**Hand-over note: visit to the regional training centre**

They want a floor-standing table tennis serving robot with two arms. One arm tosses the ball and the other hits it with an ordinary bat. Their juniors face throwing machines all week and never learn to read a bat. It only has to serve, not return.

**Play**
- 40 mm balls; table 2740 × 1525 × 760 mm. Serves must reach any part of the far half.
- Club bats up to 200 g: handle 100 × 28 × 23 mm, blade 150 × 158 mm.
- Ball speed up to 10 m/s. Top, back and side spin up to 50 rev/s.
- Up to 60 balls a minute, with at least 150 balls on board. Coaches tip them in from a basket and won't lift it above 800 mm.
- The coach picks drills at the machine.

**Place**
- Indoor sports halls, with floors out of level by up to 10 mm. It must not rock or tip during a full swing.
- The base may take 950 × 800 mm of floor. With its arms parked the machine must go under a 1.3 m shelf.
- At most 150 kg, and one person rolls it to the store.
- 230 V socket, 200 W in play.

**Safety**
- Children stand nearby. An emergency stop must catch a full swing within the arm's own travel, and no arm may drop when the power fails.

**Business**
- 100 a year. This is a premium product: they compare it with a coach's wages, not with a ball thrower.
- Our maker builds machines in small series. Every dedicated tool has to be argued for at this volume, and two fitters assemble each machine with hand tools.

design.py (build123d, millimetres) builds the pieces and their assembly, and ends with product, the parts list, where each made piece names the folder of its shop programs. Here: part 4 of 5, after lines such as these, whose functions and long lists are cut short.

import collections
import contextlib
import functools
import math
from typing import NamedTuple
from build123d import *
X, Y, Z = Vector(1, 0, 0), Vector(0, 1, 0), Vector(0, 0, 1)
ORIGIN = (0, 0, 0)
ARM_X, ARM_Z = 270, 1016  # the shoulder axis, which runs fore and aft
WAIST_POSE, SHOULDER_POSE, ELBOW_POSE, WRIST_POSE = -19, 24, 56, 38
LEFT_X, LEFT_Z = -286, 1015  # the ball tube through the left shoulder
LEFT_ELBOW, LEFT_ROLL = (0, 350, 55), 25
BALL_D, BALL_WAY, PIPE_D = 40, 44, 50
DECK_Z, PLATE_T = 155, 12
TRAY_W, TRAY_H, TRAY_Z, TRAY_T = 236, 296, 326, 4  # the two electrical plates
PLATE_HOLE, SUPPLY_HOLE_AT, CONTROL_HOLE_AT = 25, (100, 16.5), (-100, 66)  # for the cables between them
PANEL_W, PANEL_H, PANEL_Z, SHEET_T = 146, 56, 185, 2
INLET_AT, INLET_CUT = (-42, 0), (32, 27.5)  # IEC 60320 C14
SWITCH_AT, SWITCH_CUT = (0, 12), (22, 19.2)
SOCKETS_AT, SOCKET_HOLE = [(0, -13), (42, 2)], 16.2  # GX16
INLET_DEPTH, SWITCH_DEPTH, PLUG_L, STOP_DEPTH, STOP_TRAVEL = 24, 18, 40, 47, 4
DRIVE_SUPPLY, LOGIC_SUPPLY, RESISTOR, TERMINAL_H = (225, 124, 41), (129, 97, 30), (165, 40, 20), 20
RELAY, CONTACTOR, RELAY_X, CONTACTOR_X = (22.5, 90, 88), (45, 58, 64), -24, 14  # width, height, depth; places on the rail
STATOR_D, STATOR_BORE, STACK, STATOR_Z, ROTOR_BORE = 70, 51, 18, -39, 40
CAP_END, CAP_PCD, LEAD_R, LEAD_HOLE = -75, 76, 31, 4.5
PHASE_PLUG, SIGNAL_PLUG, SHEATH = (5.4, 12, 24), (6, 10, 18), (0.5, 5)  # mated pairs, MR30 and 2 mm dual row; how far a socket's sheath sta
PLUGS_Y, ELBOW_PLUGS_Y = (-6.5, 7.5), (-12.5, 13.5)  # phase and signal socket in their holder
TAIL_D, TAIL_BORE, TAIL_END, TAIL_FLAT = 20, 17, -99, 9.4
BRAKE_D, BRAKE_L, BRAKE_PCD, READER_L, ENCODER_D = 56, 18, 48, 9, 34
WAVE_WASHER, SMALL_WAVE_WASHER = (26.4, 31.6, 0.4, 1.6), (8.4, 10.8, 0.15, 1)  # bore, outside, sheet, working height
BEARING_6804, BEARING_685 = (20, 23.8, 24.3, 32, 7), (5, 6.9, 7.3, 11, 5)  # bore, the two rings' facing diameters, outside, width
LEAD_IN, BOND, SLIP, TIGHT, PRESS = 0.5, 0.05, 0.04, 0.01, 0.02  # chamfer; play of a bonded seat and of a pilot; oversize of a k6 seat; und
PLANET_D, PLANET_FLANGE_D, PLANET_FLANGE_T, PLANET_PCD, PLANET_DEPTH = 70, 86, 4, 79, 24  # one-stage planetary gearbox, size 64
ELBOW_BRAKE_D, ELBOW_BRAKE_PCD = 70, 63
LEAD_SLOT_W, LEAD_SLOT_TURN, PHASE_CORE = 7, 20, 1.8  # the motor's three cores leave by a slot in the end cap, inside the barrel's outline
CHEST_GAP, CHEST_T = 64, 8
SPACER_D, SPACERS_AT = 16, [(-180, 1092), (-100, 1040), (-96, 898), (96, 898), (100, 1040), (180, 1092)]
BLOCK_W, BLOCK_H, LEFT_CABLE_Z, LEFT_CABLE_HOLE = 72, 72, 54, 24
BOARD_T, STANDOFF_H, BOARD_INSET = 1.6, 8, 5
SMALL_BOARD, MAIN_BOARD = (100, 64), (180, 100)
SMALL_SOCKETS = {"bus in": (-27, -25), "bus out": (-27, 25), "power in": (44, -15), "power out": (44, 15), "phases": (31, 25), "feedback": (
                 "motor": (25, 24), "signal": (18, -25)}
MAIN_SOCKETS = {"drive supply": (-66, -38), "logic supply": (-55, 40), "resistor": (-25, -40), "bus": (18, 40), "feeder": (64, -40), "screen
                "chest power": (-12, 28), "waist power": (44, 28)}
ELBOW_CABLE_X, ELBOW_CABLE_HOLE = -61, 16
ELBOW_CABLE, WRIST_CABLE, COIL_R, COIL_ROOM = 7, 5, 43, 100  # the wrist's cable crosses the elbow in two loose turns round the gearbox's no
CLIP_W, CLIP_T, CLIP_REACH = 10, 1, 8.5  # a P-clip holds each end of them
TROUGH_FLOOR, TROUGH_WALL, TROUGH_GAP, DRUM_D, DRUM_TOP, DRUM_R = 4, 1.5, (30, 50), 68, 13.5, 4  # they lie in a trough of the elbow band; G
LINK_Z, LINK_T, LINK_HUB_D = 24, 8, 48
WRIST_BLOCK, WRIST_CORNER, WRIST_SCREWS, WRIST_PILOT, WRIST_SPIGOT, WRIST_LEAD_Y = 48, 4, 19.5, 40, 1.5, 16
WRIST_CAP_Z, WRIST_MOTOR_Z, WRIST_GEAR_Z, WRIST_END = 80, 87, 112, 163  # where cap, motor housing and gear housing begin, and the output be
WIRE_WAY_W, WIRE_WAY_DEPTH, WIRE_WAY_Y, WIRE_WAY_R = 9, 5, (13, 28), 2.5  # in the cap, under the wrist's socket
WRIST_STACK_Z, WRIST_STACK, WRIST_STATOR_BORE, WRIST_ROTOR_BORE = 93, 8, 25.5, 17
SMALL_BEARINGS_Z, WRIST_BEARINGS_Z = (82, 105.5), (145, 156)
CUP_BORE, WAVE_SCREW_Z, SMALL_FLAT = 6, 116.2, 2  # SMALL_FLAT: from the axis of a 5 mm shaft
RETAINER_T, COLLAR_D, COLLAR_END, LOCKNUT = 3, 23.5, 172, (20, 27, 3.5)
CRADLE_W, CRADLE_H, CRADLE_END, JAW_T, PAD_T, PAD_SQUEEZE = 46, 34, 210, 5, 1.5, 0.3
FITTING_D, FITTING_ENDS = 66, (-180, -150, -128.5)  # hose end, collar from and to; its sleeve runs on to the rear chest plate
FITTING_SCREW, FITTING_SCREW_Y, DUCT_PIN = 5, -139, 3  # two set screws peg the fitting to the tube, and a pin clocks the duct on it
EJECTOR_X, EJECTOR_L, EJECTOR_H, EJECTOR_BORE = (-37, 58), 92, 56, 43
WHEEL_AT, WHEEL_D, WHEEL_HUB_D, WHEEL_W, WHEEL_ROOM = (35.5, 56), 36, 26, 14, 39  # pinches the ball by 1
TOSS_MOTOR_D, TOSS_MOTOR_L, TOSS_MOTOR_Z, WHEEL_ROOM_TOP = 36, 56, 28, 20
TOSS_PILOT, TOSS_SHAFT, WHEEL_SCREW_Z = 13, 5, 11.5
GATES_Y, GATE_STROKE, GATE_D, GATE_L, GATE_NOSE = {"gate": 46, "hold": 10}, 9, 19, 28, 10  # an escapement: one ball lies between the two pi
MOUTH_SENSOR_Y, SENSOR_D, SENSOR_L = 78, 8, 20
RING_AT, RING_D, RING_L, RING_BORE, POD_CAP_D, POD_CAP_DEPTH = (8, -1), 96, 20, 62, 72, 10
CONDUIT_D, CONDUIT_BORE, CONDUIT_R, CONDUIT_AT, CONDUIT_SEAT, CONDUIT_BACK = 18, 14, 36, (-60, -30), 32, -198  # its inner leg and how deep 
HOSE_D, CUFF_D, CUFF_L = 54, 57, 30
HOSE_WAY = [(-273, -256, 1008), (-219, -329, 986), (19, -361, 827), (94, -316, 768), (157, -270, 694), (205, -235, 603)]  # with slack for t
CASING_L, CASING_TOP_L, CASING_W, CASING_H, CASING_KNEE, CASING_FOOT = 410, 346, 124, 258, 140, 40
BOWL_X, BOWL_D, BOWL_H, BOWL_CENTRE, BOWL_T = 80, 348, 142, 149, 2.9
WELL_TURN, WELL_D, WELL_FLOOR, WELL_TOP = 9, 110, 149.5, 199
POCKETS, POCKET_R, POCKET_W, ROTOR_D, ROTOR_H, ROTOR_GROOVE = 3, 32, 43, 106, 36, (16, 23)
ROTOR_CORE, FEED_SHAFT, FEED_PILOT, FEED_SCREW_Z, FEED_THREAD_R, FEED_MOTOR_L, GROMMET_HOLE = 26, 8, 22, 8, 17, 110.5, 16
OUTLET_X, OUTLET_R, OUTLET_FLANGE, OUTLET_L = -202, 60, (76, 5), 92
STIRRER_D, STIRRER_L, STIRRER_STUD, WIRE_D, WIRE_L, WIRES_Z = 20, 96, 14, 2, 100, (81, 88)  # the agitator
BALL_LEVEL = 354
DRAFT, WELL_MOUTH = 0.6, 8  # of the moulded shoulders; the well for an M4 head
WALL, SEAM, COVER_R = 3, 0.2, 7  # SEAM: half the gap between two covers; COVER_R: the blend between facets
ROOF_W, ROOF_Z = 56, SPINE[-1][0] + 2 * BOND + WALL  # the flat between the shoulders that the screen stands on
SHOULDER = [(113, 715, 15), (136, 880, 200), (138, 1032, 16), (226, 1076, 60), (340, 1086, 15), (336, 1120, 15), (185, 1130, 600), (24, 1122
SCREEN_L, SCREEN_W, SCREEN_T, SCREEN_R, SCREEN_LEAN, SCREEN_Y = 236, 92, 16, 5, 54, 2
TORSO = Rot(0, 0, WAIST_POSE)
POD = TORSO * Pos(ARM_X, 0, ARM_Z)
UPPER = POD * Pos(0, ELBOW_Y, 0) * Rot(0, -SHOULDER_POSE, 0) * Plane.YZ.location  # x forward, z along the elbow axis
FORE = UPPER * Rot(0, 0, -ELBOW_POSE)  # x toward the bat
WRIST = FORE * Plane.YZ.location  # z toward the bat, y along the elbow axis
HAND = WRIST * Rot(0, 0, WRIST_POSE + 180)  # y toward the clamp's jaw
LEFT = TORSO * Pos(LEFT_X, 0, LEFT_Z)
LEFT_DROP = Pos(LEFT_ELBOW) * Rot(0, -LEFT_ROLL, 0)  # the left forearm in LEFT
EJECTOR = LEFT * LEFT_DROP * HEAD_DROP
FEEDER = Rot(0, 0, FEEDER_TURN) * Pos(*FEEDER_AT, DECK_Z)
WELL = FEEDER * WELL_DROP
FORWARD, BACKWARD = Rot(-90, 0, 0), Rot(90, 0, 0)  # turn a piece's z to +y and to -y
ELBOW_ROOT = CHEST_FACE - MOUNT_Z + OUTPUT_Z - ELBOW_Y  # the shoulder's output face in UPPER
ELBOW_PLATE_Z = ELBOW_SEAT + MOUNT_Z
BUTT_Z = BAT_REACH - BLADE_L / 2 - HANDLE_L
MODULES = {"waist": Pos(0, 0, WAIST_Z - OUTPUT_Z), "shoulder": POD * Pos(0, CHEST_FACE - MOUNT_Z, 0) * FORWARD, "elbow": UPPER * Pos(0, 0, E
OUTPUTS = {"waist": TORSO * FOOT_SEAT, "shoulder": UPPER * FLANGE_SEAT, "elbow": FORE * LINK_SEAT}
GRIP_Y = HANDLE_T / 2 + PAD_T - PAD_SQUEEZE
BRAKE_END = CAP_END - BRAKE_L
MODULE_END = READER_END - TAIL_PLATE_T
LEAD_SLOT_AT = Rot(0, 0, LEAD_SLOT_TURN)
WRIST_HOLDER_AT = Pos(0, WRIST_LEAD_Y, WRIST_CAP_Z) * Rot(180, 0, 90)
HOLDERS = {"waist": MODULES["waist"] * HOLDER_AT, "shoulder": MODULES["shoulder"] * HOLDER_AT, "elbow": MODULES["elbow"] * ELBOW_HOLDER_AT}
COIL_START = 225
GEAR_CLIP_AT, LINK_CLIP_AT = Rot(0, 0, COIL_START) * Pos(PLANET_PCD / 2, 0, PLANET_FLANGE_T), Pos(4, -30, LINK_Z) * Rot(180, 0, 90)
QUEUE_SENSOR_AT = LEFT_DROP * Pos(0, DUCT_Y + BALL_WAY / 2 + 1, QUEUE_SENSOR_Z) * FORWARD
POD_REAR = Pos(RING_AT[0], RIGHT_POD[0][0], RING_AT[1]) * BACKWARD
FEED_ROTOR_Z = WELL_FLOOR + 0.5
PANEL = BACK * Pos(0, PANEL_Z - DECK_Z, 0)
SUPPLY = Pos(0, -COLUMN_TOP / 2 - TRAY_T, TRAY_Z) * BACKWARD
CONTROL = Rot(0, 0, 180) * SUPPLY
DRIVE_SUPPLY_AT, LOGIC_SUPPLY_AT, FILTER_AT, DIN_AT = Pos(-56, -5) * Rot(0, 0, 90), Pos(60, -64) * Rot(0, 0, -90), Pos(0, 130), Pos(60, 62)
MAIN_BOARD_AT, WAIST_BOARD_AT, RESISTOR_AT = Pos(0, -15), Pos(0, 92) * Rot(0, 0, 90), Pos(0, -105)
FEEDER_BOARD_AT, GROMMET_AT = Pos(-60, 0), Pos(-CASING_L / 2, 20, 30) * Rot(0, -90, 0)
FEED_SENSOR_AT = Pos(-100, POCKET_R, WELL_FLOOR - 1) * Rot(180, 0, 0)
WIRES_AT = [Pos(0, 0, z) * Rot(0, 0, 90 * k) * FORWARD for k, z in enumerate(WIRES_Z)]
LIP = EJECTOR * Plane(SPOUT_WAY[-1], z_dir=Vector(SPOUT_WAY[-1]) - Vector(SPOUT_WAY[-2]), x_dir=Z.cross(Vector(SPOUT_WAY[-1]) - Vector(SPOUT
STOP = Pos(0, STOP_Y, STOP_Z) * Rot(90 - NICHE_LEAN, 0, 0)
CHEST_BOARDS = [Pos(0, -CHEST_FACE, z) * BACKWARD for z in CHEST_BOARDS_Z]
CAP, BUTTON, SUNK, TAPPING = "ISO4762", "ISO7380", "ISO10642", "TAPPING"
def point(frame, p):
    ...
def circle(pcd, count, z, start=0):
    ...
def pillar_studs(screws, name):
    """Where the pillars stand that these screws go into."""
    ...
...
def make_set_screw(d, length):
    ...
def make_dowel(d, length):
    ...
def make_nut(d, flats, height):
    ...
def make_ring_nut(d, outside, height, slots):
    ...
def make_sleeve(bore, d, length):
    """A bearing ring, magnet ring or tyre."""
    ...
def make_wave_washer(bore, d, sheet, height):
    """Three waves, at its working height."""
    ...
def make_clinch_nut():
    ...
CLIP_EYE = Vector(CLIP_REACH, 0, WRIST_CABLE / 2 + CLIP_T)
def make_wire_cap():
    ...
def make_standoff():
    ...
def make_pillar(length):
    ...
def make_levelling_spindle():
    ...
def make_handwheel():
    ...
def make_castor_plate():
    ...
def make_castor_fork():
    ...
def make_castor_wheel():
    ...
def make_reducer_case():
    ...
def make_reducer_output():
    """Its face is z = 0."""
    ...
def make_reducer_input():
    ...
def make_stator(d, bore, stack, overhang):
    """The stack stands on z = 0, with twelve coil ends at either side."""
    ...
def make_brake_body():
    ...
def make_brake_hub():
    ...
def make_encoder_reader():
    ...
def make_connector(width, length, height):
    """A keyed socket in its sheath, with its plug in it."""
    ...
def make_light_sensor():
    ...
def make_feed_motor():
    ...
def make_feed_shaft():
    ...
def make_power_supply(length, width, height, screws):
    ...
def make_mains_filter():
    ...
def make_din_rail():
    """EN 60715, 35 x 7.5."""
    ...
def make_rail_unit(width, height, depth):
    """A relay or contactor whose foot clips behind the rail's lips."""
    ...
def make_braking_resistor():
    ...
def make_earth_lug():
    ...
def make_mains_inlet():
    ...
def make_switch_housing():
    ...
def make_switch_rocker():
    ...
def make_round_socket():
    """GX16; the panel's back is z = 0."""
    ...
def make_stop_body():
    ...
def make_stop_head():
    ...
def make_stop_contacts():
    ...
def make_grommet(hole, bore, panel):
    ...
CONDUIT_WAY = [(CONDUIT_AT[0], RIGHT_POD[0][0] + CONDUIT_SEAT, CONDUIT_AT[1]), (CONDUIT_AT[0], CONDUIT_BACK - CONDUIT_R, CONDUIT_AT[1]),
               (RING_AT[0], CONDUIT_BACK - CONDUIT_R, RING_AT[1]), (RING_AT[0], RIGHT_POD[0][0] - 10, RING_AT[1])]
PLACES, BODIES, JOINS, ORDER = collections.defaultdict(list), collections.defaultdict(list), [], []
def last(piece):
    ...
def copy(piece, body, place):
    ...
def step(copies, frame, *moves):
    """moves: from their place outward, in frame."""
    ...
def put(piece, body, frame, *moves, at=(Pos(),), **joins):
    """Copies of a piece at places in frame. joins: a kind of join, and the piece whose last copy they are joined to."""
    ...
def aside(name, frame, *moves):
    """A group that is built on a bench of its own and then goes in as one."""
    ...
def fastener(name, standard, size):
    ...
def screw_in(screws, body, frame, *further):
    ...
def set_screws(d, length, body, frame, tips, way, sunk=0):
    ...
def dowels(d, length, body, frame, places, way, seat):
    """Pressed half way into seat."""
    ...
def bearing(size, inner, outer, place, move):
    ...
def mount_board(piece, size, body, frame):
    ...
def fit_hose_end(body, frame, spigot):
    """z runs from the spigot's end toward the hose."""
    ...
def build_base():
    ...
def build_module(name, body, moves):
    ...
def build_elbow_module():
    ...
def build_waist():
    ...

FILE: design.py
def build_electrics():
    put("Earth lug", "frame", Pos(EARTH_SCREW.at[0]) * Rot(0, 0, -90), Z * 10)
    put("Toothed washer", "frame", Pos(EARTH_SCREW.at[0]) * Pos(0, 0, LUG_T), Z * 10)
    screw_in(EARTH_SCREW, "frame", Pos())
    with aside("supply plate", SUPPLY, Z * 40):
        put("Supply plate", "frame", SUPPLY)
        for piece, at, screws in (("Drive supply", DRIVE_SUPPLY_AT, DRIVE_SUPPLY_SCREWS), ("Logic supply", LOGIC_SUPPLY_AT, LOGIC_SUPPLY_SCREWS),
                                  ("Mains filter", FILTER_AT, FILTER_SCREWS), ("DIN rail", DIN_AT, DIN_SCREWS)):
            put(piece, "frame", SUPPLY * at, Z * 40)
            screw_in(screws, "frame", SUPPLY * at)
        for piece, x in (("Safety relay", RELAY_X), ("Contactor", CONTACTOR_X)):
            put(piece, "frame", SUPPLY * DIN_AT * Pos(x, 0), Z * 100, snap="DIN rail")
        put("Plate grommet", "frame", SUPPLY * Pos(SUPPLY_HOLE_AT), Z * 10, snap="Supply plate")
    screw_in(TRAY_SCREWS, "frame", SUPPLY)
    with aside("control plate", CONTROL, Z * 40):
        put("Control plate", "frame", CONTROL)
        mount_board("Controller board", MAIN_BOARD, "frame", CONTROL * MAIN_BOARD_AT)
        mount_board("Servo board", SMALL_BOARD, "frame", CONTROL * WAIST_BOARD_AT)
        put("Braking resistor", "frame", CONTROL * RESISTOR_AT, Z * 20)
        screw_in(RESISTOR_SCREWS, "frame", CONTROL * RESISTOR_AT)
        put("Plate grommet", "frame", CONTROL * Pos(CONTROL_HOLE_AT), Z * 10, snap="Control plate")
    screw_in(TRAY_SCREWS, "frame", CONTROL)


INLET, SWITCH = PANEL * Pos(*INLET_AT, SHEET_T), PANEL * Pos(*SWITCH_AT, SHEET_T)
SOCKETS = [PANEL * Pos(at) for at in SOCKETS_AT]


def pillars(screws, name, body="frame", frame=Pos()):
    put(f"Pillar {PILLARS[name]}", body, frame, screws.way * 10, at=[Plane(p, z_dir=screws.way).location for p in pillar_studs(screws, name).at])


def close_pedestal():
    for side, name in zip(SIDES, ("back", "front")):
        pillars(SHELL_SCREWS[side], name)
    for (_, name), screws in FLANK_SCREWS.items():
        pillars(screws, name)
    pillars(SHELL_TOE_SCREW, "front")
    pillars(DOME_SCREWS, "dome")
    with aside("pedestal back", Pos(), Y * -150):
        put("Pedestal back", "frame", Pos())
        put("Cover foot", "frame", Pos(), Y * 20, Z * -20, glue="Pedestal back")
        with aside("connector panel", PANEL, Z * 30):
            put("Connector panel", "frame", PANEL)
            screw_in(PANEL_EARTH_SCREW, "frame", PANEL)
            for piece, z in (("Earth lug", 0), ("Toothed washer", LUG_T), (fastener("Nut", "ISO4032", "M5"), LUG_T + LOCK_WASHER_T)):
                put(piece, "frame", PANEL * PANEL_LUG * Pos(0, 0, z), Z * 12)
            put("Mains inlet", "frame", INLET, Z * 30, snap="Connector panel")
            step([copy("Mains switch", "frame", SWITCH), copy("Switch rocker", "rocker", SWITCH)], SWITCH, Z * 30)
            JOINS.append([last("Mains switch"), last("Connector panel"), "snap"])
            for piece, socket in zip(("Screen socket", "Round socket"), SOCKETS):
                put(piece, "frame", socket, Z * -20)
                put("Socket nut", "frame", socket * Pos(0, 0, SHEET_T), Z * 15)
        screw_in(PANEL_SCREWS, "frame", PANEL)
        put(fastener("Nut", "ISO4032", "M4"), "frame", PANEL, Z * -8, at=[Plane(p, x_dir=X, z_dir=-Z).location for p in PANEL_SCREWS.at])
    screw_in(SHELL_FOOT_SCREWS, "frame", Pos())
    put("Pedestal front", "frame", Pos(), Y * 150)
    for side, piece in zip(SIDES, ("Pedestal left", "Pedestal right")):
        screw_in(shell_screws(side), "frame", Pos())
        put(piece, "frame", Pos(), X * side * 120)
        screw_in(one_side(FLANK_SCREWS, side), "frame", Pos())
    with aside("dome", Pos(), Z * 180):
        put("Pedestal dome", "frame", Pos())
        step([copy("Stop button body", "frame", STOP), copy("Stop button head", "stop button", STOP)], STOP, Z * 60)
        put("Stop button nut", "frame", STOP * Pos(0, 0, -WALL - 6), Z * -20)
        put("Stop button contacts", "frame", STOP, Z * -20)
    put("Waist ring", "frame", Pos(), Z * 20)
    screw_in(DOME_SCREWS, "frame", Pos())


def build_chest():
    with aside("chest foot", TORSO, Z * 140):
        put("Chest foot", "torso", TORSO)
        put("Cable tube", "torso", MODULES["waist"], Z * -20, glue="Chest foot")  # the glue sets with the tail in its guide
        for side in SIDES:
            dowels(6, 16, "torso", TORSO, [FOOT_DOWELS[side]], Y * side, "Chest foot")
    screw_in(OUTPUT_SCREWS, "torso", OUTPUTS["waist"])
    with aside("chest front", TORSO, Y * 120):
        put("Chest plate", "torso", TORSO)
        put("Chest spacer", "torso", TORSO, Y * -20, at=[Pos(x, 0, z) * FORWARD for x, z in SPACERS_AT])
        screw_in(SPACER_SCREWS[1], "torso", TORSO)
        put("Arm block", "torso", LEFT, Y * -20)
        screw_in(BLOCK_SCREWS[1], "torso", LEFT)
    screw_in(FOOT_SCREWS[1], "torso", TORSO)
    build_module("shoulder", "torso", "upper arm")
    put("Shoulder sleeve", "torso", MODULES["shoulder"], Z * -90)
    put("Chest plate", "torso", TORSO * Pos(0, -CHEST_GAP - CHEST_T), Y * -30)
    screw_in(MOUNT_SCREWS["shoulder"], "torso", MODULES["shoulder"])
    for screws, frame in ((FOOT_SCREWS, TORSO), (SPACER_SCREWS, TORSO), (BLOCK_SCREWS, LEFT)):
        screw_in(screws[-1], "torso", frame)
    for piece, at in zip(["Servo board"] * 3 + ["Ball board"], CHEST_BOARDS):
        mount_board(piece, SMALL_BOARD, "torso", TORSO * at)
    put("Arm tube", "left arm", LEFT, Y * 200)
    put("Arm clamp", "torso", LEFT, X * 40, Z * -80, X * -150)
    screw_in(AIM_SCREWS, "torso", LEFT)


def close_torso():
    put("Right pod inner cover", "torso", POD, X * -20, Z * -160)
    for screws in POD_INNER_SCREWS.values():
        screw_in(screws, "torso", POD)
    put("Right pod cover", "torso", POD, X * 150)
    screw_in(POD_SCREWS, "torso", POD)
    put("Left pod cover", "torso", LEFT, Z * 120)
    screw_in(LEFT_POD_SCREWS, "torso", LEFT)
    put("Left pod belly", "torso", LEFT, Z * -100)
    screw_in(BELLY_SCREWS, "torso", LEFT)
    for (_, name), screws in SPINE_SCREWS.items():
        pillars(screws, name, "torso", TORSO)
    put("Spine front", "torso", TORSO, Y * 100)
    with aside("spine back", TORSO, Y * -220):
        put("Spine back", "torso", TORSO)
        put("Spine roof", "torso", TORSO, Z * 20, glue="Spine back")
    for side in SIDES:
        screw_in(one_side(SPINE_SCREWS, side), "torso", TORSO)
    for side, part in zip(SIDES, ("lid", "shell")):
        for hand, which in zip(SIDES, ("Left", "Right")):
            put(f"{which} shoulder {part}", "torso", TORSO, Y * side * 260)
            screw_in(SHOULDER_SCREWS[hand, side], "torso", TORSO)
    put("Pod ring", "torso", POD * POD_REAR, Z * 20)
    screw_in(RING_SCREWS, "torso", POD * POD_REAR)
    put("Pod cap", "torso", POD * POD_REAR, Z * 20)
    set_screws(4, 12, "torso", POD * POD_REAR, [(0, 0.1 - RING_BORE / 2, RING_L - POD_CAP_DEPTH / 2)], -Y, 10)
    put("Conduit", "torso", POD, Y * -70, glue="Right pod inner cover")
    put("Hose fitting", "left arm", LEFT * FORWARD, Z * -115)
    for side in SIDES:
        set_screws(FITTING_SCREW, 10, "left arm", LEFT, [(side * (FITTING_D / 2 - 10.5), FITTING_SCREW_Y, 0)], X * side)


def build_wrist():
    put("Wrist gear housing", "forearm", WRIST)
    with aside("wrist shaft", WRIST, Z * 30):
        put("Wrist shaft", "hand", HAND)
        for z in WRIST_BEARINGS_Z[::-1]:
            bearing(6804, "hand", "forearm", WRIST * Pos(0, 0, z), Z * -30)
            JOINS.append([last("Bearing 6804 inner ring"), last("Wrist shaft"), "press"])
            if z == WRIST_BEARINGS_Z[1]:
                put("Inner spacer", "hand", WRIST, Z * -20)
                put("Outer spacer", "forearm", WRIST, Z * -20)
        put("Locknut", "hand", HAND * Pos(0, 0, WRIST_BEARINGS_Z[0] - LOCKNUT[2]), Z * -10)
    put("Bearing retainer", "forearm", WRIST, Z * 15)
    screw_in(RETAINER_SCREWS, "forearm", WRIST)
    put("Flexspline", "hand", HAND, Z * -35)
    screw_in(CUP_SCREWS, "hand", HAND)
    put("Circular spline", "forearm", WRIST, Z * -15)
    screw_in(SPLINE_SCREWS, "forearm", WRIST)
    with aside("wrist motor", WRIST, Z * -20):
        put("Wrist motor housing", "forearm", WRIST)
        put("Wrist motor stator", "forearm", WRIST * Pos(0, 0, WRIST_STACK_Z), Z * -25, glue="Wrist motor housing")
        put("Wave washer 11", "forearm", WRIST * Pos(0, 0, SMALL_BEARINGS_Z[1] + BEARING_685[4]), Z * -30)
        with aside("wrist rotor", WRIST, Z * -45):
            put("Wrist rotor shaft", "wrist rotor", WRIST)
            put("Wrist motor rotor", "wrist rotor", WRIST * Pos(0, 0, WRIST_STACK_Z - 1), Z * 35, glue="Wrist rotor shaft")
            for z, side in zip(SMALL_BEARINGS_Z, SIDES):
                bearing(685, "wrist rotor", "forearm", WRIST * Pos(0, 0, z), Z * side * 20)
                JOINS.append([last("Bearing 685 inner ring"), last("Wrist rotor shaft"), "press"])
            put("Encoder magnet", "wrist rotor", WRIST * Pos(0, 0, SMALL_BEARINGS_Z[0] - LEAD_IN) * Rot(180, 0, 0), Z * 5, glue="Wrist rotor shaft")
        put("Wrist cap", "forearm", WRIST, Z * -15)
        JOINS.append(["Bearing 685 outer ring-1", last("Wrist cap"), "press"])
        put("Wave generator", "wrist rotor", WRIST, Z * 12)
        set_screws(2, 4, "wrist rotor", WRIST, [(SMALL_FLAT, 0, WAVE_SCREW_Z)], X)
    screw_in(WRIST_MOTOR_SCREWS, "forearm", WRIST)
    put("Wrist encoder", "forearm", WRIST, Z * -8)
    screw_in(WRIST_READER_SCREWS, "forearm", WRIST)
    for piece in ("Signal connector", "Wrist plug holder"):
        put(piece, "forearm", WRIST * WRIST_HOLDER_AT, Z * 25)
    screw_in(WRIST_HOLDER_SCREWS, "forearm", WRIST * WRIST_HOLDER_AT)
    put("Bat cradle", "hand", HAND, Z * 10)
    screw_in(CRADLE_SCREWS, "hand", HAND)


def build_right_arm():
    with aside("elbow flange", UPPER, X * 140):
        put("Elbow flange", "upper arm", UPPER)
        put("Cable tube", "upper arm", MODULES["shoulder"], Z * -20, glue="Elbow flange")
        dowels(5, 16, "upper arm", UPPER, [ELBOW_DOWEL], -Z, "Elbow flange")
    screw_in(OUTPUT_SCREWS, "upper arm", OUTPUTS["shoulder"])
    put("Elbow plate", "upper arm", UPPER, Z * -20)
    screw_in(ELBOW_PLATE_SCREWS, "upper arm", UPPER)
    put("Cable bush", "upper arm", UPPER * Pos(ELBOW_CABLE_X, 0, ELBOW_PLATE_Z), Z * -20, snap="Elbow plate")
    build_elbow_module()
    for piece, screws, *moves in (("Elbow band", ELBOW_BAND_SCREWS, Z * 75), ("Elbow cap", ELBOW_CAP_SCREWS, Z * -70, X * 20, Z * -38, X * 150)):
        put(piece, "upper arm", UPPER, *moves)
        screw_in(screws, "upper arm", UPPER)
    for screws in ELBOW_SIDE_SCREWS.values():
        screw_in(screws, "upper arm", UPPER)
    with aside("forearm", FORE, Z * 130):
        put("Forearm link", "forearm", FORE)
        dowels(5, 10, "forearm", OUTPUTS["elbow"], [PLANET_DOWEL], -Z, "Forearm link")
        dowels(4, 10, "forearm", FORE, LINK_DOWELS, -Z, "Forearm link")
        with aside("wrist", FORE, Z * -20):
            build_wrist()
        screw_in(LINK_SCREWS, "forearm", FORE)
        # The wrist's cable is plugged in and clipped here, 530 from its other clip; the forearm is turned twice as it goes on, which lays the coil.
        put("Cable clip", "forearm", FORE * LINK_CLIP_AT, Z * 15)
        screw_in(CLIP_SCREW, "forearm", FORE * LINK_CLIP_AT)
    screw_in(PLANET_OUTPUT_SCREWS, "forearm", OUTPUTS["elbow"])
    middle = (BUTT_Z + CRADLE_END) / 2
    put("Clamp pad", "hand", HAND * Pos(0, -GRIP_Y, middle) * FORWARD, Z * 35, glue="Bat cradle")
    step([copy("Bat blade", "hand", HAND), copy("Black rubber", "hand", HAND), copy("Red rubber", "hand", HAND * Rot(0, 0, 180))], HAND, Y * 35)
    with aside("jaw", HAND, Y * 10):
        put("Bat jaw", "hand", HAND)
        put("Clamp pad", "hand", HAND * Pos(0, GRIP_Y, middle) * BACKWARD, Z * 5, glue="Bat jaw")
    screw_in(JAW_SCREWS, "hand", HAND)
    for piece, screws, way in (("Forearm cover", FOREARM_SCREWS, Z), ("Forearm inner cover", FOREARM_INNER_SCREWS, -Z)):
        put(piece, "forearm", FORE, way * 60)
        screw_in(screws, "forearm", FORE)
    for screws in FOREARM_SIDE_SCREWS.values():
        screw_in(screws, "forearm", FORE)


TOSS, GATES = EJECTOR * Pos(WHEEL_AT), {name: EJECTOR * Pos(0, y, EJECTOR_H / 2) for name, y in GATES_Y.items()}
MOUTH_SENSOR = EJECTOR * Pos(0, MOUTH_SENSOR_Y, BALL_WAY / 2)


def build_left_arm():
    put("Ball duct", "left arm", LEFT, TUBE_WAY * 40, at=[Rot(0, -LEFT_ROLL, 0)], glue="Arm tube")
    put(fastener("Dowel", "ISO2338", f"{DUCT_PIN}x6"), "left arm", LEFT * Plane(DUCT_PIN_AT - X * (BALL_WAY / 2 + 0.3), z_dir=-X).location, Z * 10, glue="Ball duct")
    put("Channel sensor", "left arm", LEFT * QUEUE_SENSOR_AT, Z * 20, glue="Ball duct")
    with aside("ejector", EJECTOR, Y * 20):
        motor = TOSS * Pos(0, 0, TOSS_MOTOR_Z)
        put("Ejector body", "left arm", EJECTOR)
        step([copy("Toss motor", "left arm", motor), copy("Toss motor shaft", "toss wheel", motor)], motor, Z * 40)
        screw_in(TOSS_MOTOR_SCREWS, "left arm", motor)
        with aside("toss wheel", TOSS, Z * -50):
            put("Wheel hub", "toss wheel", TOSS)
            put("Toss tyre", "toss wheel", TOSS * Pos(0, 0, -WHEEL_W / 2), Z * -20, glue="Wheel hub")
        set_screws(3, 5, "toss wheel", TOSS, [(SMALL_FLAT, 0, WHEEL_SCREW_Z)], X)
        for name, gate in GATES.items():
            step([copy("Gate solenoid", "left arm", gate), copy("Gate plunger", name, gate)], gate, Z * 60)
        with aside("mouth sensor", EJECTOR, Z * 60):
            put("Mouth sensor", "left arm", MOUTH_SENSOR)
            put(fastener("Thin nut", "ISO4035", "M8x1"), "left arm", EJECTOR * Pos(0, MOUTH_SENSOR_Y, EJECTOR_H / 2), Z * -14)
        put("Spout", "left arm", EJECTOR, Y * 20)
        screw_in(SPOUT_SCREWS, "left arm", EJECTOR)
        put("Spout lip", "left arm", LIP, Z * 20, glue="Spout")
    screw_in(DUCT_SCREWS, "left arm", EJECTOR, Y * -110, Z * -150)
    for side, head in zip(SIDES, ("Head pan", "Head hood")):
        put(head, "left arm", EJECTOR, Z * side * 90)
        screw_in(HEAD_SCREWS[side], "left arm", EJECTOR)
    for side, half in zip(SIDES, ("outer", "inner")):
        put(f"Left arm {half} cover", "left arm", LEFT, X * side * 70)
        screw_in(ARM_SIDE_SCREWS[side], "left arm", LEFT)
    put("Left arm top cover", "left arm", LEFT, Z * 50)
    for screws in ARM_TOP_SCREWS.values():
        screw_in(screws, "left arm", LEFT)
    for side, half in zip(SIDES, ("outer", "inner")):
        put(f"Left forearm {half} cover", "left arm", LEFT * LEFT_DROP, X * side * 70)
        screw_in(LEFT_FOREARM_SCREWS[side], "left arm", LEFT * LEFT_DROP)


OUTLET, FEED_MOTOR = WELL * OUTLET_AT, WELL * Pos(0, 0, FEED_MOTOR_Z)


def fit_feeder_side(name, turn, brackets):
    side = FEEDER * Rot(0, 0, turn) * Pos(0, -CASING_W / 2 - SEAM) * BACKWARD
    with aside(f"{name} feeder side", side, Z * 25):
        put("Feeder side", "frame", side)
        put("Side bracket", "frame", side, Z * -30, at=[side.inverse() * FEEDER * at for at in brackets], glue="Feeder side")
    for at in brackets:
        screw_in(BRACKET_SCREWS, "frame", FEEDER * at)


def build_feeder():
    mount_board("Ball board", SMALL_BOARD, "frame", FEEDER * FEEDER_BOARD_AT)
    with aside("feeder", FEEDER, Y * -20, Z * 80, Y * -300):
        put("Feeder casing", "frame", FEEDER)
        put(fastener("Clinch nut", "CLINCH", "M6"), "frame", FEEDER * Pos(0, 0, SHEET_T), Z * 10, Y * -100, at=[Pos(p) for p in CASING_SCREWS.at], press="Feeder casing")
        put("Feeder grommet", "frame", FEEDER * GROMMET_AT, Z * 10, snap="Feeder casing")
        put("Outlet pipe", "frame", OUTLET, Z * -100)
        with aside("feed well", WELL, Z * -280):
            put("Feed channel", "frame", WELL)
            step([copy("Feed motor", "frame", FEED_MOTOR), copy("Feed motor shaft", "feed rotor", FEED_MOTOR)], WELL, Z * -30)
            screw_in(FEED_MOTOR_SCREWS, "frame", WELL)
            put("Channel sensor", "frame", WELL * FEED_SENSOR_AT, Z * 20, glue="Feed channel")
            put("Feed rotor", "feed rotor", WELL * Pos(0, 0, FEED_ROTOR_Z), Z * 60)
            set_screws(4, 12, "feed rotor", WELL, [(FEED_SHAFT / 2 - 1, 0, FEED_ROTOR_Z + FEED_SCREW_Z)], X, WELL_D / 2)
            put("Feed throat", "frame", WELL, Z * 20)
            screw_in(THROAT_SCREWS, "frame", WELL)
            post = WELL * Pos(0, 0, FEED_ROTOR_Z + ROTOR_H)
            with aside("stirrer", post, Z * 90):
                put("Stirrer post", "feed rotor", post)
                for at in WIRES_AT:
                    put("Stirrer wire", "feed rotor", post * at, Z * 70, glue="Stirrer post")
                    for turn in (0, 180):
                        put("Wire cap", "feed rotor", post * at * Rot(turn, 0, 0) * Pos(0, 0, WIRE_L / 2), Z * 15, glue="Stirrer wire")
        screw_in(OUTLET_SCREWS, "frame", OUTLET)
        fit_feeder_side("inner", 180, BRACKETS[:2])
    screw_in(CASING_SCREWS, "frame", FEEDER)
    fit_feeder_side("outer", 0, BRACKETS[2:])
    put("Bowl", "frame", WELL * Pos(0, 0, CASING_H), Z * 40)
    screw_in(BOWL_SCREWS, "frame", WELL)


def ball_heap():
    """Each ball falls to the lowest place that is left."""
    centre, room, stirrer = CASING_H + BOWL_CENTRE, (BOWL_D - BALL_D) / 2 - BOWL_T - 0.3, FEED_ROTOR_Z + ROTOR_H + STIRRER_L + BALL_D / 2
    spots = [(x, y, math.hypot(x, y)) for x in range(-150, 151, 2) for y in range(-150, 151, 2)]
    level = {(x, y): stirrer if 2 * r < WIRE_L + BALL_D + 10 else centre - math.sqrt(room ** 2 - r ** 2) for x, y, r in spots if r < room}
    level = {spot: max(z, CASING_H + BOWL_T + BALL_D / 2) for spot, z in level.items()}
    heap = []
    while min(level.values()) < BALL_LEVEL:
        ball = min(level, key=level.get)
        heap.append((*ball, level[ball]))
        for spot in level:
            if math.dist(spot, ball) < BALL_D:
                level[spot] = max(level[spot], heap[-1][2] + math.sqrt(BALL_D ** 2 - math.dist(spot, ball) ** 2))
    return heap


def screen_place():
    """It stands on the spine and leans on the round of the right shoulder."""
    radius = SHOULDER[7][2]
    centre = outline(SHOULDER).edges().filter_by(GeomType.CIRCLE).filter_by(lambda edge: math.isclose(edge.radius, radius))[0].arc_center
    along, up = X.rotate(Axis.Z, SCREEN_LEAN), Y.rotate(Axis.Z, SCREEN_LEAN)
    heel = centre + up * (radius + SCREEN_R)
    middle = heel + along * ((ROOF_Z + SCREEN_R - heel.Y) / along.Y + SCREEN_W / 2 - SCREEN_R) + up * (SCREEN_T / 2 - SCREEN_R)
    return TORSO * Pos(middle.X, SCREEN_Y, middle.Y) * Rot(0, 0, -DRAFT / along.Y) * Rot(0, -SCREEN_LEAN, 0)


SCREEN = screen_place()
HOSE_ENDS = LEFT * Pos(0, FITTING_ENDS[0]) * BACKWARD * Rot(0, 0, 150), OUTLET * Pos(0, 0, OUTLET_L) * Rot(0, 0, 120)


def get_ready():
    fit_hose_end("left arm", HOSE_ENDS[0], "Hose fitting")
    fit_hose_end("frame", HOSE_ENDS[1], "Outlet pipe")
    step([copy("Screen case", "torso", SCREEN), copy("Screen glass", "torso", SCREEN)], TORSO, Z * 100)
    JOINS.extend([last("Screen case"), last(piece), "rests"] for piece in ("Spine roof", "Right shoulder shell"))
    for piece, socket in zip(("Screen plug", "Round plug"), SOCKETS):
        put(piece, "frame", socket, Z * 15)
    put("Mains coupler", "frame", INLET, Z * 20, press="Mains inlet")  # plugged in, and held by its contacts
    put("Cord retainer", "frame", INLET, Z * 50, snap="Mains inlet")
    for ball in ball_heap():
        put("Ball", "frame", WELL * Pos(ball), Z * BOWL_H)


def build_robot():
    for stage in (build_base, build_waist, build_electrics, close_pedestal, build_feeder, build_chest, close_torso, build_right_arm, build_left_arm, get_ready):
        stage()


def placed(piece, shape):
    return [place * shape for place in PLACES[piece]]


# ---------------------------------------------------------------- cables
def laid(d, *legs, finish="black rubber"):
    """A cable laid in straights with round corners; a leg is a body, a frame and corners in it."""
    stops = [(body, point(frame, p)) for body, frame, *points in legs for p in points]
    runs = [b - a for (_, a), (_, b) in zip(stops, stops[1:])]
    needs = [0, *(3.5 * d * math.tan(math.radians(u.get_angle(v)) / 2) + 1 for u, v in zip(runs, runs[1:])), 0]
    shares = [min(1, 0.97 * run.length / (a + b)) for run, a, b in zip(runs, needs, needs[1:])]
    through = [[*stops[0], runs[0].normalized()]]
    for k, (body, at) in enumerate(stops[1:-1]):
        reach, before, after = needs[k + 1] * min(shares[k:k + 2]), runs[k].normalized(), runs[k + 1].normalized()
        through += [[body, at - before * reach, before], [body, at + after * reach, after]]
    return {"d": d, "finish": finish, "through": through + [[*stops[-1], runs[-1].normalized()]]}


def hanging(d, *legs, finish="black rubber"):
    """A cable or hose that runs freely through its points."""
    stops = [(body, point(frame, p)) for body, frame, *points in legs for p in points]
    runs = [(b - a).normalized() for (_, a), (_, b) in zip(stops, stops[1:])]
    return {"d": d, "finish": finish, "through": [[*stop, (u + v).normalized()] for stop, u, v in zip(stops, runs[:1] + runs, runs + runs[-1:])]}


def out_of(body, frame, at, rise):
    """The leg that leaves a terminal along the frame's z."""
    return body, frame, at, Vector(at) + Z * rise


def into(*terminal):
    body, frame, *points = out_of(*terminal)
    return body, frame, *points[::-1]


def pad(name, sockets=SMALL_SOCKETS):
    return (*sockets[name], STANDOFF_H + BOARD_T)


def terminal(size, y):
    return size[0] / 2 - 7, y, TERMINAL_H

def branch(body, frame, first, second, rise):
    """The thin cores of a hybrid cable, from their own plug to where they enter its jacket."""
    return laid(2.5, out_of(body, frame, first, rise), (body, frame, (*second[:2], first[2] + rise)))


def pedestal_cables():
    drive, logic, noise, rail = (SUPPLY * at for at in (DRIVE_SUPPLY_AT, LOGIC_SUPPLY_AT, FILTER_AT, DIN_AT))
    relay, contactor, main, servo = rail * Pos(RELAY_X, 0), rail * Pos(CONTACTOR_X, 0), CONTROL * MAIN_BOARD_AT, CONTROL * WAIST_BOARD_AT
    relay_end, contactor_end, resistor_end = RELAY[1] / 2, CONTACTOR[1] / 2, 12 - RESISTOR[0] / 2

    def through_plates(side):
        return ("frame", SUPPLY * Pos(SUPPLY_HOLE_AT) * Pos(side), Z * 38, Z * -30), ("frame", CONTROL * Pos(CONTROL_HOLE_AT) * Pos(-side.X, side.Y), Z * -30, Z * 32)

    def to_controller(d, socket, lane, *legs):
        return laid(d, *legs, *through_plates(circle(12, 5, 0)[lane]), into("frame", main, pad(socket, MAIN_SOCKETS), 24 + lane))

    return [
        laid(3, out_of("frame", INLET, (0, -6, -INLET_DEPTH), -20), ("frame", Pos(EARTH_SCREW.at[0]), (0, -40, 2.6), (0, -18, 2.6)), finish="green rubber"),
        laid(3, out_of("frame", INLET, (2, -6, -INLET_DEPTH), -16), ("frame", PANEL * PANEL_LUG, (32, 0, 36), (32, 0, 2.6), (18, 0, 2.6)), finish="green rubber"),
        laid(3, out_of("frame", INLET, (-2, -6, -INLET_DEPTH), -45), ("frame", noise, (15, -90, 58), (15, -45, 14), (15, -17, 14)), finish="green rubber"),
        *[laid(2.5, out_of("frame", INLET, (x, 6, -INLET_DEPTH), x - 22), into("frame", SWITCH, (-6, x * 0.7, -SWITCH_DEPTH), x - 28), finish=colour) for x, colour in ((-7, "brown rubber"), (7, "blue rubber"))],
        *[laid(2.5, out_of("frame", SWITCH, (6, x * 0.7, -SWITCH_DEPTH), -60), ("frame", noise, (10 + x / 4, -90, 58), (10 + x / 4, -45, 14), (10 + x / 4, -17, 14)), finish=colour) for x, colour in ((-7, "brown rubber"), (7, "blue rubber"))],
        laid(6, out_of("frame", noise, (-10, 8, 26), 30), into("frame", drive, terminal(DRIVE_SUPPLY, 26), 36)),
        laid(6, out_of("frame", noise, (10, 8, 26), 30), into("frame", logic, terminal(LOGIC_SUPPLY, -30), 36)),
        laid(5, out_of("frame", drive, terminal(DRIVE_SUPPLY, -24), 46), ("frame", contactor, (-60, 64, 66), (0, 64, 38), (0, contactor_end, 38))),
        laid(3, out_of("frame", logic, terminal(LOGIC_SUPPLY, 0), 42), ("frame", relay, (0, -relay_end - 20, 62), (0, -relay_end, 62))),
        laid(4, ("frame", STOP, (5, -19, 7 - STOP_DEPTH), (5, -40, 7 - STOP_DEPTH)), ("frame", relay, (0, relay_end + 36, 30), (0, relay_end, 30))),
        laid(3, ("frame", relay, (6, -relay_end, 50), (6, -relay_end - 14, 50)), ("frame", contactor, (-8, -relay_end - 14, 40), (-8, -contactor_end, 40))),
        laid(3, ("frame", contactor, (14, contactor_end, 24), (14, relay_end + 14, 24)), ("frame", relay, (6, relay_end + 14, 18), (6, relay_end, 18))),  # the mirror contact
        laid(2.5, out_of("frame", drive, terminal(DRIVE_SUPPLY, -33), 34), ("frame", relay, (-6, relay_end + 22, 54), (-6, relay_end, 54))),  # the drive supply's remote switch
        to_controller(5, "drive supply", 2, ("frame", contactor, (-16, -contactor_end, 38), (-16, -contactor_end - 18, 38))),
        to_controller(4, "stop", 3, ("frame", relay, (-6, -relay_end, 38), (-6, -relay_end - 26, 38))),
        to_controller(4, "logic supply", 4, out_of("frame", logic, terminal(LOGIC_SUPPLY, 20), 18)),
        *[to_controller(5, socket, lane, out_of("frame", SOCKETS[lane], Z * -12, -65), ("frame", SUPPLY, (104 - 8 * lane, -70, 44))) for lane, socket in enumerate(("screen", "feeder"))],
        *[laid(2.5, out_of("frame", main * Pos(side * 2, 0), pad("resistor", MAIN_SOCKETS), 18), ("frame", CONTROL * RESISTOR_AT, (side * 2 - 92, 34, 14), (side * 2 - 92, 10 + side * 3, 12), (resistor_end, 10 + side * 3, 12)))
          for side in SIDES],
        laid(3, ("frame", relay, (6, -relay_end, 30), (6, -relay_end - 18, 30)), *through_plates(Vector()), ("frame", CONTROL * RESISTOR_AT, (-104, 100, 20), (-104, -10, 12), (resistor_end, -10, 12))),
        laid(4, out_of("frame", main, pad("bus", MAIN_SOCKETS), 22), into("frame", servo, pad("bus in"), 22)),
        laid(4, out_of("frame", main, pad("waist power", MAIN_SOCKETS), 30), into("frame", servo, pad("power in"), 30)),
        laid(6, out_of("frame", servo, pad("phases"), 26), ("frame", CONTROL, (30, TRAY_H / 2 + 9, 36)), into("frame", HOLDERS["waist"], plug_ends("waist")[0], 27)),
        branch("frame", servo, pad("feedback"), pad("phases"), 14),
        laid(2.5, out_of("frame", servo, pad("bus out"), 38), ("frame", CONTROL, (-12, 90, 48))),  # the bus cores enter the trunk's jacket here
        branch("torso", TORSO * CHEST_BOARDS[0], pad("bus in"), pad("power in"), 16),
        laid(8, out_of("frame", main, pad("chest power", MAIN_SOCKETS), 38), ("frame", CONTROL, (-12, TRAY_H / 2 + 16, 48)), ("frame", MODULES["waist"], Z * -144, Z * -90),
             ("torso", TORSO, (0, 0, 730), (78, 0, 730), (78, -76, 730)), into("torso", TORSO * CHEST_BOARDS[0], pad("power in"), 26.4)),
    ]


def plug_ends(name):
    """Where the harness enters a joint's phase and signal plug."""
    return [(at.position.X, at.position.Y, size[2]) for size, at in joint_sockets(name)]


def module_leads(name, body):
    """Windings, brake and encoder into the wire ends of the joint's sockets; all of them lie inside the barrel's outline."""
    frame, holder, winding = MODULES[name], HOLDERS[name], STATOR_Z - STACK - 5
    phase, signal = (holder * at for _, at in joint_sockets(name))

    def from_side(turn, d, z, reach, *further):
        return body, frame * Rot(0, 0, turn), (d / 2, 0, z), (reach, 0, z), *[(reach, 0, end) for end in further]

    if name == "elbow":
        flank, level = (ELBOW_BRAKE_D + PHASE_CORE) / 2 + 0.6, MODULE_END - PHASE_PLUG[0] / 2 - SHEATH[0]
        leads = [laid(PHASE_CORE, (body, frame * LEAD_SLOT_AT * Pos(0, 2 * k), (LEAD_R, 0, winding), (flank, 0, CAP_END + 1), (flank, 0, level)), into(body, phase, Y * -3.5 * k, -10))
                 for k in (-1, 0, 1)]
        ways = [(from_side(-28, ELBOW_BRAKE_D, CAP_END - 10, 40, level), -8), (from_side(-18, BRAKE_D, BRAKE_END - 4, 35, level), -8)]
    else:
        leads = [laid(4, (body, frame * Pos(-LEAD_R, PLUGS_Y[0]), Z * winding, Z * (CAP_END - 4)), into(body, phase, ORIGIN, -8))]
        ways = [(from_side(164, BRAKE_D, CAP_END - 10, 35), -6), (from_side(195, BRAKE_D, BRAKE_END - 2, 35), -7)]
    leads += [laid(1.5, way, into(body, signal, Y * y, rise)) for (way, rise), y in zip(ways, (2, -2))]
    return [*leads, branch(body, holder, *plug_ends(name)[::-1], 17 if name == "elbow" else 10)]


def wrist_leads():
    """Windings and encoder reach the socket's wire end by the way in the cap."""
    frame, outside, depth = WRIST * Pos(0, 0, WRIST_CAP_Z), WRIST_BLOCK / 2 + 5, WIRE_WAY_DEPTH - 1
    way = (10, 3, -4), (16, 3, -4), (16, outside, -4), (3, outside, depth), (3, WRIST_LEAD_Y, depth), (3, WRIST_LEAD_Y, 0)
    return [laid(2.5, ("forearm", WRIST, (0, WRIST_LEAD_Y, WRIST_STACK_Z - 3.6), (0, WRIST_LEAD_Y, WRIST_MOTOR_Z - 2), (0, WRIST_LEAD_Y, WRIST_CAP_Z))),
            *[laid(1.2, ("forearm", frame, *[(side * x, y, z) for x, y, z in way])) for side in SIDES]]


def chest_bus():
    """Short links take the bus up from board to board, and the drive rail from servo board to servo board."""
    pairs = [(TORSO * low, TORSO * high) for low, high in zip(CHEST_BOARDS, CHEST_BOARDS[1:])]
    return [*[laid(3.5, out_of("torso", low, pad("bus out"), 22), into("torso", high, pad("bus in"), 22)) for low, high in pairs],
            *[laid(5, out_of("torso", low, pad("power out"), 24), into("torso", high, pad("power in"), 24)) for low, high in pairs[:2]],
            *[branch("torso", low, pad("feedback"), pad("phases"), 12) for low, _ in pairs]]


def arm_cables():
    across = (Vector(CONDUIT_WAY[2]) - Vector(CONDUIT_WAY[1])).normalized()

    def across_chest(board, y):
        x, z = 70 + 7 * board, 936 + 28 * board
        return out_of("torso", TORSO * CHEST_BOARDS[board], pad("phases"), 31), ("torso", TORSO, (x, -76, z), (x, y, z), (x, y, 1070), (ARM_X - 70, y, 1070))

    def through_conduit(d, board, lane, *legs):
        a, b, _ = circle(7, 3, 0)[lane]
        going, coming = (across * side * a + across.cross(Y) * b for side in (1, -1))
        y, (inlet, first, second, cap) = -1 - 7 * lane, map(Vector, CONDUIT_WAY)
        return laid(d, *across_chest(board, y), ("torso", POD, (-68, y, CONDUIT_AT[1] + b), inlet + going + Y * 30, *half_turn(first + going, second + coming, CONDUIT_R), cap + coming + Y * 30), *legs)

    def through_shoulder(y):
        return ("torso", MODULES["shoulder"], (0, -y, -130), (0, -y, -90)), ("upper arm", UPPER, (ELBOW_ROOT - 20, y, 0))

    round_motor = ("upper arm", UPPER, (ELBOW_CABLE_X, 2.6, 0), (ELBOW_CABLE_X, 0, -30), (ELBOW_CABLE_X, 0, -70))
    clips = [(body, frame, CLIP_EYE - Y * way * CLIP_W / 2, CLIP_EYE + Y * way * CLIP_W / 2)
             for body, frame, way in (("upper arm", MODULES["elbow"] * GEAR_CLIP_AT, 1), ("forearm", FORE * LINK_CLIP_AT, -1))]
    return [laid(6, *across_chest(2, -22), ("torso", POD, (-76, -22, 6), (-76, -80, 6)), into("torso", HOLDERS["shoulder"], plug_ends("shoulder")[0], 24)),
            through_conduit(ELBOW_CABLE, 0, 2, *through_shoulder(2.6), round_motor, into("upper arm", HOLDERS["elbow"], X + plug_ends("elbow")[0], 26)),
            through_conduit(WRIST_CABLE, 1, 1, *through_shoulder(-3.6), ("upper arm", UPPER, (-64, -3.6, 0)), clips[0], *coil(), clips[1],
                            ("forearm", FORE * LINK_CLIP_AT, CLIP_EYE - Y * 18), ("forearm", FORE, (42, -8, LINK_Z - 3)), into("forearm", WRIST * WRIST_HOLDER_AT, Z * SIGNAL_PLUG[2], 7))]


def coil():
    """The wrist cable's two rising turns, 530 between the clips. They open to 93 across at full backswing and close to 77 at the end of a serve;
    they first touch the drum at -53 degrees, and lie on it at -90 with 13 to spare."""
    sweep, count, low, high = 990 - ELBOW_POSE - COIL_START, 24, TROUGH_FLOOR + WRIST_CABLE / 2, LINK_Z - CLIP_EYE.Z
    ramp = [(PLANET_PCD / 2 + CLIP_REACH, low), (COIL_R + 3, low + 1), (COIL_R + 1, low + 1)]
    places = ramp + [(COIL_R, low + (high - low) * (k - 2) / (count - 3)) for k in range(len(ramp) + 1, count)]
    turns = [Vector(r, 0, z).rotate(Axis.Z, COIL_START + sweep * k / count) for k, (r, z) in enumerate(places, 1)]
    return ("upper arm", UPPER, *turns[:count // 2]), ("forearm", UPPER, *turns[count // 2:])


def half_turn(first, second, radius):
    """Corners round the conduit's loop, from those of its centre line's box."""
    centre, arm = (first + second) / 2 + Y * radius, (first - second) / 2
    return [centre + (arm * math.cos(a) - Y * arm.length * math.sin(a)) * 1.02 for a in (math.pi * (k + 0.5) / 6 for k in range(6))]


def ejector_cables():
    def down_the_arm(d, socket, x, *ends):
        y = -16 + x / 2
        return laid(d, out_of("torso", TORSO * CHEST_BOARDS[3] * Pos(x / 2, 0), pad(socket), 20), ("torso", TORSO, (-74, -69, 980 + x), (-74, y, 980 + x), (-74, y, 1106), (LEFT_X + x, y, 1106)),
                    ("torso", LEFT, (x, y, LEFT_CABLE_Z)), ("left arm", LEFT, (x, 160, LEFT_CABLE_Z), (x, 300, 82)), ("left arm", LEFT * LEFT_DROP, (x, 56, 25), (x, 66, -60)), *ends)

    def in_head(*points):
        return "left arm", EJECTOR * Pos(0, 0, 40), *points

    return [down_the_arm(4, "motor", 7, in_head((18, -14), (18, 12), (WHEEL_AT[0] - 9, WHEEL_AT[1] - 15.6))),
            down_the_arm(3, "signal", 3.2, into("left arm", LEFT * QUEUE_SENSOR_AT, Z * SENSOR_L, 12)),
            down_the_arm(3, "signal", 0, in_head((-5, -14), (-3, GATES_Y["hold"] - 9))),
            down_the_arm(3, "signal", -3.2, in_head((-14, -14), (-14, 24), (-5, GATES_Y["gate"] - 8))),
            down_the_arm(3, "signal", -6.4, in_head((-18, -14), (-18, MOUTH_SENSOR_Y), (-5.7, MOUTH_SENSOR_Y)))]


def outer_cables():
    board = FEEDER * FEEDER_BOARD_AT
    return [
        laid(4, out_of("frame", board, pad("motor"), 31), ("frame", FEED_MOTOR, (-45, 0, 6 - FEED_MOTOR_L), (-16, 0, 6 - FEED_MOTOR_L))),
        laid(3, out_of("frame", board, pad("signal"), 45), into("frame", WELL * FEED_SENSOR_AT, Z * SENSOR_L, 25)),
        laid(6, out_of("frame", board, pad("bus in"), 30), ("frame", FEEDER * GROMMET_AT, Z * -40, Z * 22), ("frame", Pos(), (92, -326, DECK_Z + 4)), into("frame", SOCKETS[1], Z * PLUG_L, 62)),
        hanging(5, ("torso", SCREEN, (20, -SCREEN_L / 2, -3), (18, -SCREEN_L / 2 - 12, -3)), ("torso", TORSO, (48, -150, 1040), (36, -138, 904), (-12, -150, 793)),
                ("frame", Pos(), (-108, -165, 654), (-128, -190, 519), (-127, -205, 369), (-111, -215, 224), (-76, -262, 161), (-54, -334, 163), (-46, -368, 110), (-30, -376, 16),
                 (10, -400, 2.5), (44, -378, 18), (38, -366, 110), (20, -334, 162)), into("frame", SOCKETS[0], Z * PLUG_L, 20)),
        hanging(7, out_of("frame", INLET, (0, 4, PLUG_L), 20), ("frame", Pos(), (-22, -340, 172), (-4, -376, 100), (16, -400, 18), (50, -470, 3.5), (70, -560, 3.5))),
        hanging(HOSE_D, out_of("left arm", HOSE_ENDS[0], Z * 4, 12), ("torso", Pos(), *HOSE_WAY[:2]), ("frame", Pos(), *HOSE_WAY[2:]), into("frame", HOSE_ENDS[1], Z * 4, 20), finish="white plastic"),
    ]


if __name__ == "__main__":
    build_robot()
    assembly = Compound(children=[
        *placed("Deck", make_deck()),  # Deck
        *placed("Corner post", make_corner_post()),  # Corner post
        *placed("Long rail", make_long_rail()),  # Long rail
        *placed("Short rail", make_short_rail()),  # Short rail
        *placed("Castor pad", make_castor_pad()),  # Castor pad
        *placed("Castor plate", make_castor_plate()),  # Castor plate
        *placed("Castor fork", make_castor_fork()),  # Castor fork
        *placed("Castor wheel", make_castor_wheel()),  # Castor wheel
        *placed("Cap screw M8x12", make_screw(CAP, 8, 12)),  # Cap screw M8x12
        *placed("Levelling spindle", make_levelling_spindle()),  # Levelling spindle
        *placed("Thin nut M16", make_nut(16, 24, 8)),  # Thin nut M16
        *placed("Handwheel", make_handwheel()),  # Handwheel
        *placed("Dowel 8x20", make_dowel(8, 20)),  # Dowel 8x20
        *placed("Column foot", make_column_foot()),  # Column foot
        *placed("Column post", make_column_post()),  # Column post
        *placed("Column head", make_column_head()),  # Column head
        *placed("Column top", make_column_top()),  # Column top
        *placed("Cap screw M8x20", make_screw(CAP, 8, 20)),  # Cap screw M8x20
        *placed("Cap screw M10x25", make_screw(CAP, 10, 25)),  # Cap screw M10x25
        *placed("Waist reducer case", make_reducer_case()),  # Waist reducer case
        *placed("Waist reducer output", make_reducer_output()),  # Waist reducer output
        *placed("Waist reducer input", make_reducer_input()),  # Waist reducer input
        *placed("Rotor shaft", make_rotor_shaft()),  # Rotor shaft
        *placed("Cap screw M3x12", make_screw(CAP, 3, 12)),  # Cap screw M3x12
        *placed("Motor rotor", make_sleeve(ROTOR_BORE, STATOR_BORE - 1.2, STACK + 4)),  # Motor rotor
        *placed("Bearing 6804 inner ring", make_sleeve(*BEARING_6804[:2], BEARING_6804[4])),  # Bearing 6804 inner ring
        *placed("Bearing 6804 outer ring", make_sleeve(*BEARING_6804[2:])),  # Bearing 6804 outer ring
        *placed("Joint housing", make_joint_housing()),  # Joint housing
        *placed("Motor stator", make_stator(STATOR_D, STATOR_BORE, STACK, 5)),  # Motor stator
        *placed("Cap screw M3x16", make_screw(CAP, 3, 16)),  # Cap screw M3x16
        *placed("Joint end cap", make_joint_end_cap()),  # Joint end cap
        *placed("Wave washer 32", make_wave_washer(*WAVE_WASHER)),  # Wave washer 32
        *placed("Phase connector", make_connector(*PHASE_PLUG)),  # Phase connector
        *placed("Signal connector", make_connector(*SIGNAL_PLUG)),  # Signal connector
        *placed("Plug holder", make_plug_holder()),  # Plug holder
        *placed("Brake body", make_brake_body()),  # Brake body
        *placed("Brake hub", make_brake_hub()),  # Brake hub
        *placed("Encoder ring", make_sleeve(TAIL_D, ENCODER_D, 5.5)),  # Encoder ring
        *placed("Encoder reader", make_encoder_reader()),  # Encoder reader
        *placed("Tail plate", make_tail_plate()),  # Tail plate
        *placed("Tube guide", make_tube_guide()),  # Tube guide
        *placed("Cap screw M3x20", make_screw(CAP, 3, 20)),  # Cap screw M3x20
        *placed("Cap screw M4x20", make_screw(CAP, 4, 20)),  # Cap screw M4x20
        *placed("Earth lug", make_earth_lug()),  # Earth lug
        *placed("Toothed washer", make_sleeve(5.3, 10, LOCK_WASHER_T)),  # Toothed washer
        *placed("Cap screw M5x10", make_screw(CAP, 5, 10)),  # Cap screw M5x10
        *placed("Supply plate", make_supply_plate()),  # Supply plate
        *placed("Drive supply", make_power_supply(*DRIVE_SUPPLY, DRIVE_SUPPLY_SCREWS)),  # Drive supply
        *placed("Button screw M4x8", make_screw(BUTTON, 4, 8)),  # Button screw M4x8
        *placed("Logic supply", make_power_supply(*LOGIC_SUPPLY, LOGIC_SUPPLY_SCREWS)),  # Logic supply
        *placed("Button screw M3x8", make_screw(BUTTON, 3, 8)),  # Button screw M3x8
        *placed("Mains filter", make_mains_filter()),  # Mains filter
        *placed("Button screw M4x5", make_screw(BUTTON, 4, 5)),  # Button screw M4x5
        *placed("DIN rail", make_din_rail()),  # DIN rail
        *placed("Safety relay", make_rail_unit(*RELAY)),  # Safety relay
        *placed("Contactor", make_rail_unit(*CONTACTOR)),  # Contactor
        *placed("Plate grommet", make_grommet(PLATE_HOLE, 19, TRAY_T)),  # Plate grommet
        *placed("Control plate", make_control_plate()),  # Control plate
        *placed("Standoff", make_standoff()),  # Standoff
        *placed("Controller board", make_controller_board()),  # Controller board
        *placed("Button screw M3x6", make_screw(BUTTON, 3, 6)),  # Button screw M3x6
        *placed("Servo board", make_servo_board()),  # Servo board
        *placed("Braking resistor", make_braking_resistor()),  # Braking resistor
        *placed("Pillar 105", make_pillar(105)),  # Pillar 105
        *placed("Pillar 85", make_pillar(85)),  # Pillar 85
        *placed("Pillar 80", make_pillar(80)),  # Pillar 80
        *placed("Pillar 75", make_pillar(75)),  # Pillar 75
        *placed("Pillar 70", make_pillar(70)),  # Pillar 70
        *placed("Pillar 55", make_pillar(55)),  # Pillar 55
        *placed("Pillar 50", make_pillar(50)),  # Pillar 50
        *placed("Pillar 45", make_pillar(45)),  # Pillar 45
        *placed("Pillar 40", make_pillar(40)),  # Pillar 40
        *placed("Pillar 30", make_pillar(30)),  # Pillar 30
        *placed("Pedestal back", make_pedestal_back()),  # Pedestal back
        *placed("Cover foot", make_cover_foot()),  # Cover foot
        *placed("Connector panel", make_connector_panel()),  # Connector panel
        *placed("Button screw M5x10", make_screw(BUTTON, 5, 10)),  # Button screw M5x10
        *placed("Nut M5", make_nut(5, 8, 4.7)),  # Nut M5
        *placed("Mains inlet", make_mains_inlet()),  # Mains inlet
        *placed("Mains switch", make_switch_housing()),  # Mains switch
        *placed("Switch rocker", make_switch_rocker()),  # Switch rocker
        *placed("Round socket", make_round_socket()),  # Round socket
        *placed("Screen socket", make_round_socket()),  # Screen socket
        *placed("Socket nut", make_nut(16, 18, 2)),  # Socket nut
        *placed("Button screw M4x10", make_screw(BUTTON, 4, 10)),  # Button screw M4x10
        *placed("Nut M4", make_nut(4, 7, 3.2)),  # Nut M4
        *placed("Cap screw M4x12", make_screw(CAP, 4, 12)),  # Cap screw M4x12
        *placed("Pedestal front", make_pedestal_front()),  # Pedestal front
        *placed("Cap screw M4x10", make_screw(CAP, 4, 10)),  # Cap screw M4x10
        *placed("Pedestal left", make_pedestal_left()),  # Pedestal left
        *placed("Pedestal right", make_pedestal_right()),  # Pedestal right
        *placed("Pedestal dome", make_pedestal_dome()),  # Pedestal dome
        *placed("Stop button body", make_stop_body()),  # Stop button body
        *placed("Stop button head", make_stop_head()),  # Stop button head
        *placed("Stop button nut", make_ring_nut(22, 29, 6, 8)),  # Stop button nut
        *placed("Stop button contacts", make_stop_contacts()),  # Stop button contacts
        *placed("Waist ring", make_waist_ring()),  # Waist ring
        *placed("Ball board", make_ball_board()),  # Ball board
        *placed("Feeder casing", make_feeder_casing()),  # Feeder casing
        *placed("Clinch nut M6", make_clinch_nut()),  # Clinch nut M6
        *placed("Feeder grommet", make_grommet(GROMMET_HOLE, 12, SHEET_T)),  # Feeder grommet
        *placed("Outlet pipe", make_outlet_pipe()),  # Outlet pipe
        *placed("Feed channel", make_feed_channel()),  # Feed channel
        *placed("Feed motor", make_feed_motor()),  # Feed motor
        *placed("Feed motor shaft", make_feed_shaft()),  # Feed motor shaft
        *placed("Countersunk screw M3x10", make_screw(SUNK, 3, 10)),  # Countersunk screw M3x10
        *placed("Channel sensor", make_light_sensor()),  # Channel sensor
        *placed("Feed rotor", make_feed_rotor()),  # Feed rotor
        *placed("Set screw M4x12", make_set_screw(4, 12)),  # Set screw M4x12
        *placed("Feed throat", make_feed_throat()),  # Feed throat
        *placed("Tapping screw 3.5x13", make_screw(TAPPING, 3.5, 13)),  # Tapping screw 3.5x13
        *placed("Stirrer post", make_stirrer_post()),  # Stirrer post
        *placed("Stirrer wire", make_stirrer_wire()),  # Stirrer wire
        *placed("Wire cap", make_wire_cap()),  # Wire cap
        *placed("Tapping screw 3.5x16", make_screw(TAPPING, 3.5, 16)),  # Tapping screw 3.5x16
        *placed("Feeder side", make_feeder_side()),  # Feeder side
        *placed("Side bracket", make_side_bracket()),  # Side bracket
        *placed("Tapping screw 3.5x9.5", make_screw(TAPPING, 3.5, 9.5)),  # Tapping screw 3.5x9.5
        *placed("Bowl", make_bowl()),  # Bowl
        *placed("Chest foot", make_chest_foot()),  # Chest foot
        *placed("Cable tube", make_cable_tube()),  # Cable tube
        *placed("Dowel 6x16", make_dowel(6, 16)),  # Dowel 6x16
        *placed("Cap screw M4x16", make_screw(CAP, 4, 16)),  # Cap screw M4x16
        *placed("Chest plate", make_chest_plate()),  # Chest plate
        *placed("Shoulder reducer case", make_reducer_case()),  # Shoulder reducer case
        *placed("Shoulder reducer output", make_reducer_output()),  # Shoulder reducer output
        *placed("Shoulder reducer input", make_reducer_input()),  # Shoulder reducer input
        *placed("Shoulder sleeve", make_shoulder_sleeve()),  # Shoulder sleeve
        *placed("Cap screw M4x90", make_screw(CAP, 4, 90)),  # Cap screw M4x90
        *placed("Chest spacer", make_chest_spacer()),  # Chest spacer
        *placed("Cap screw M6x20", make_screw(CAP, 6, 20)),  # Cap screw M6x20
        *placed("Arm block", make_arm_block()),  # Arm block
        *placed("Cap screw M5x16", make_screw(CAP, 5, 16)),  # Cap screw M5x16
        *placed("Arm tube", make_arm_tube()),  # Arm tube
        *placed("Arm clamp", make_arm_clamp()),  # Arm clamp
        *placed("Cap screw M5x35", make_screw(CAP, 5, 35)),  # Cap screw M5x35
        *placed("Right pod cover", make_right_pod_cover()),  # Right pod cover
        *placed("Right pod inner cover", make_right_pod_inner_cover()),  # Right pod inner cover
        *placed("Left pod cover", make_left_pod_cover()),  # Left pod cover
        *placed("Left pod belly", make_left_pod_belly()),  # Left pod belly
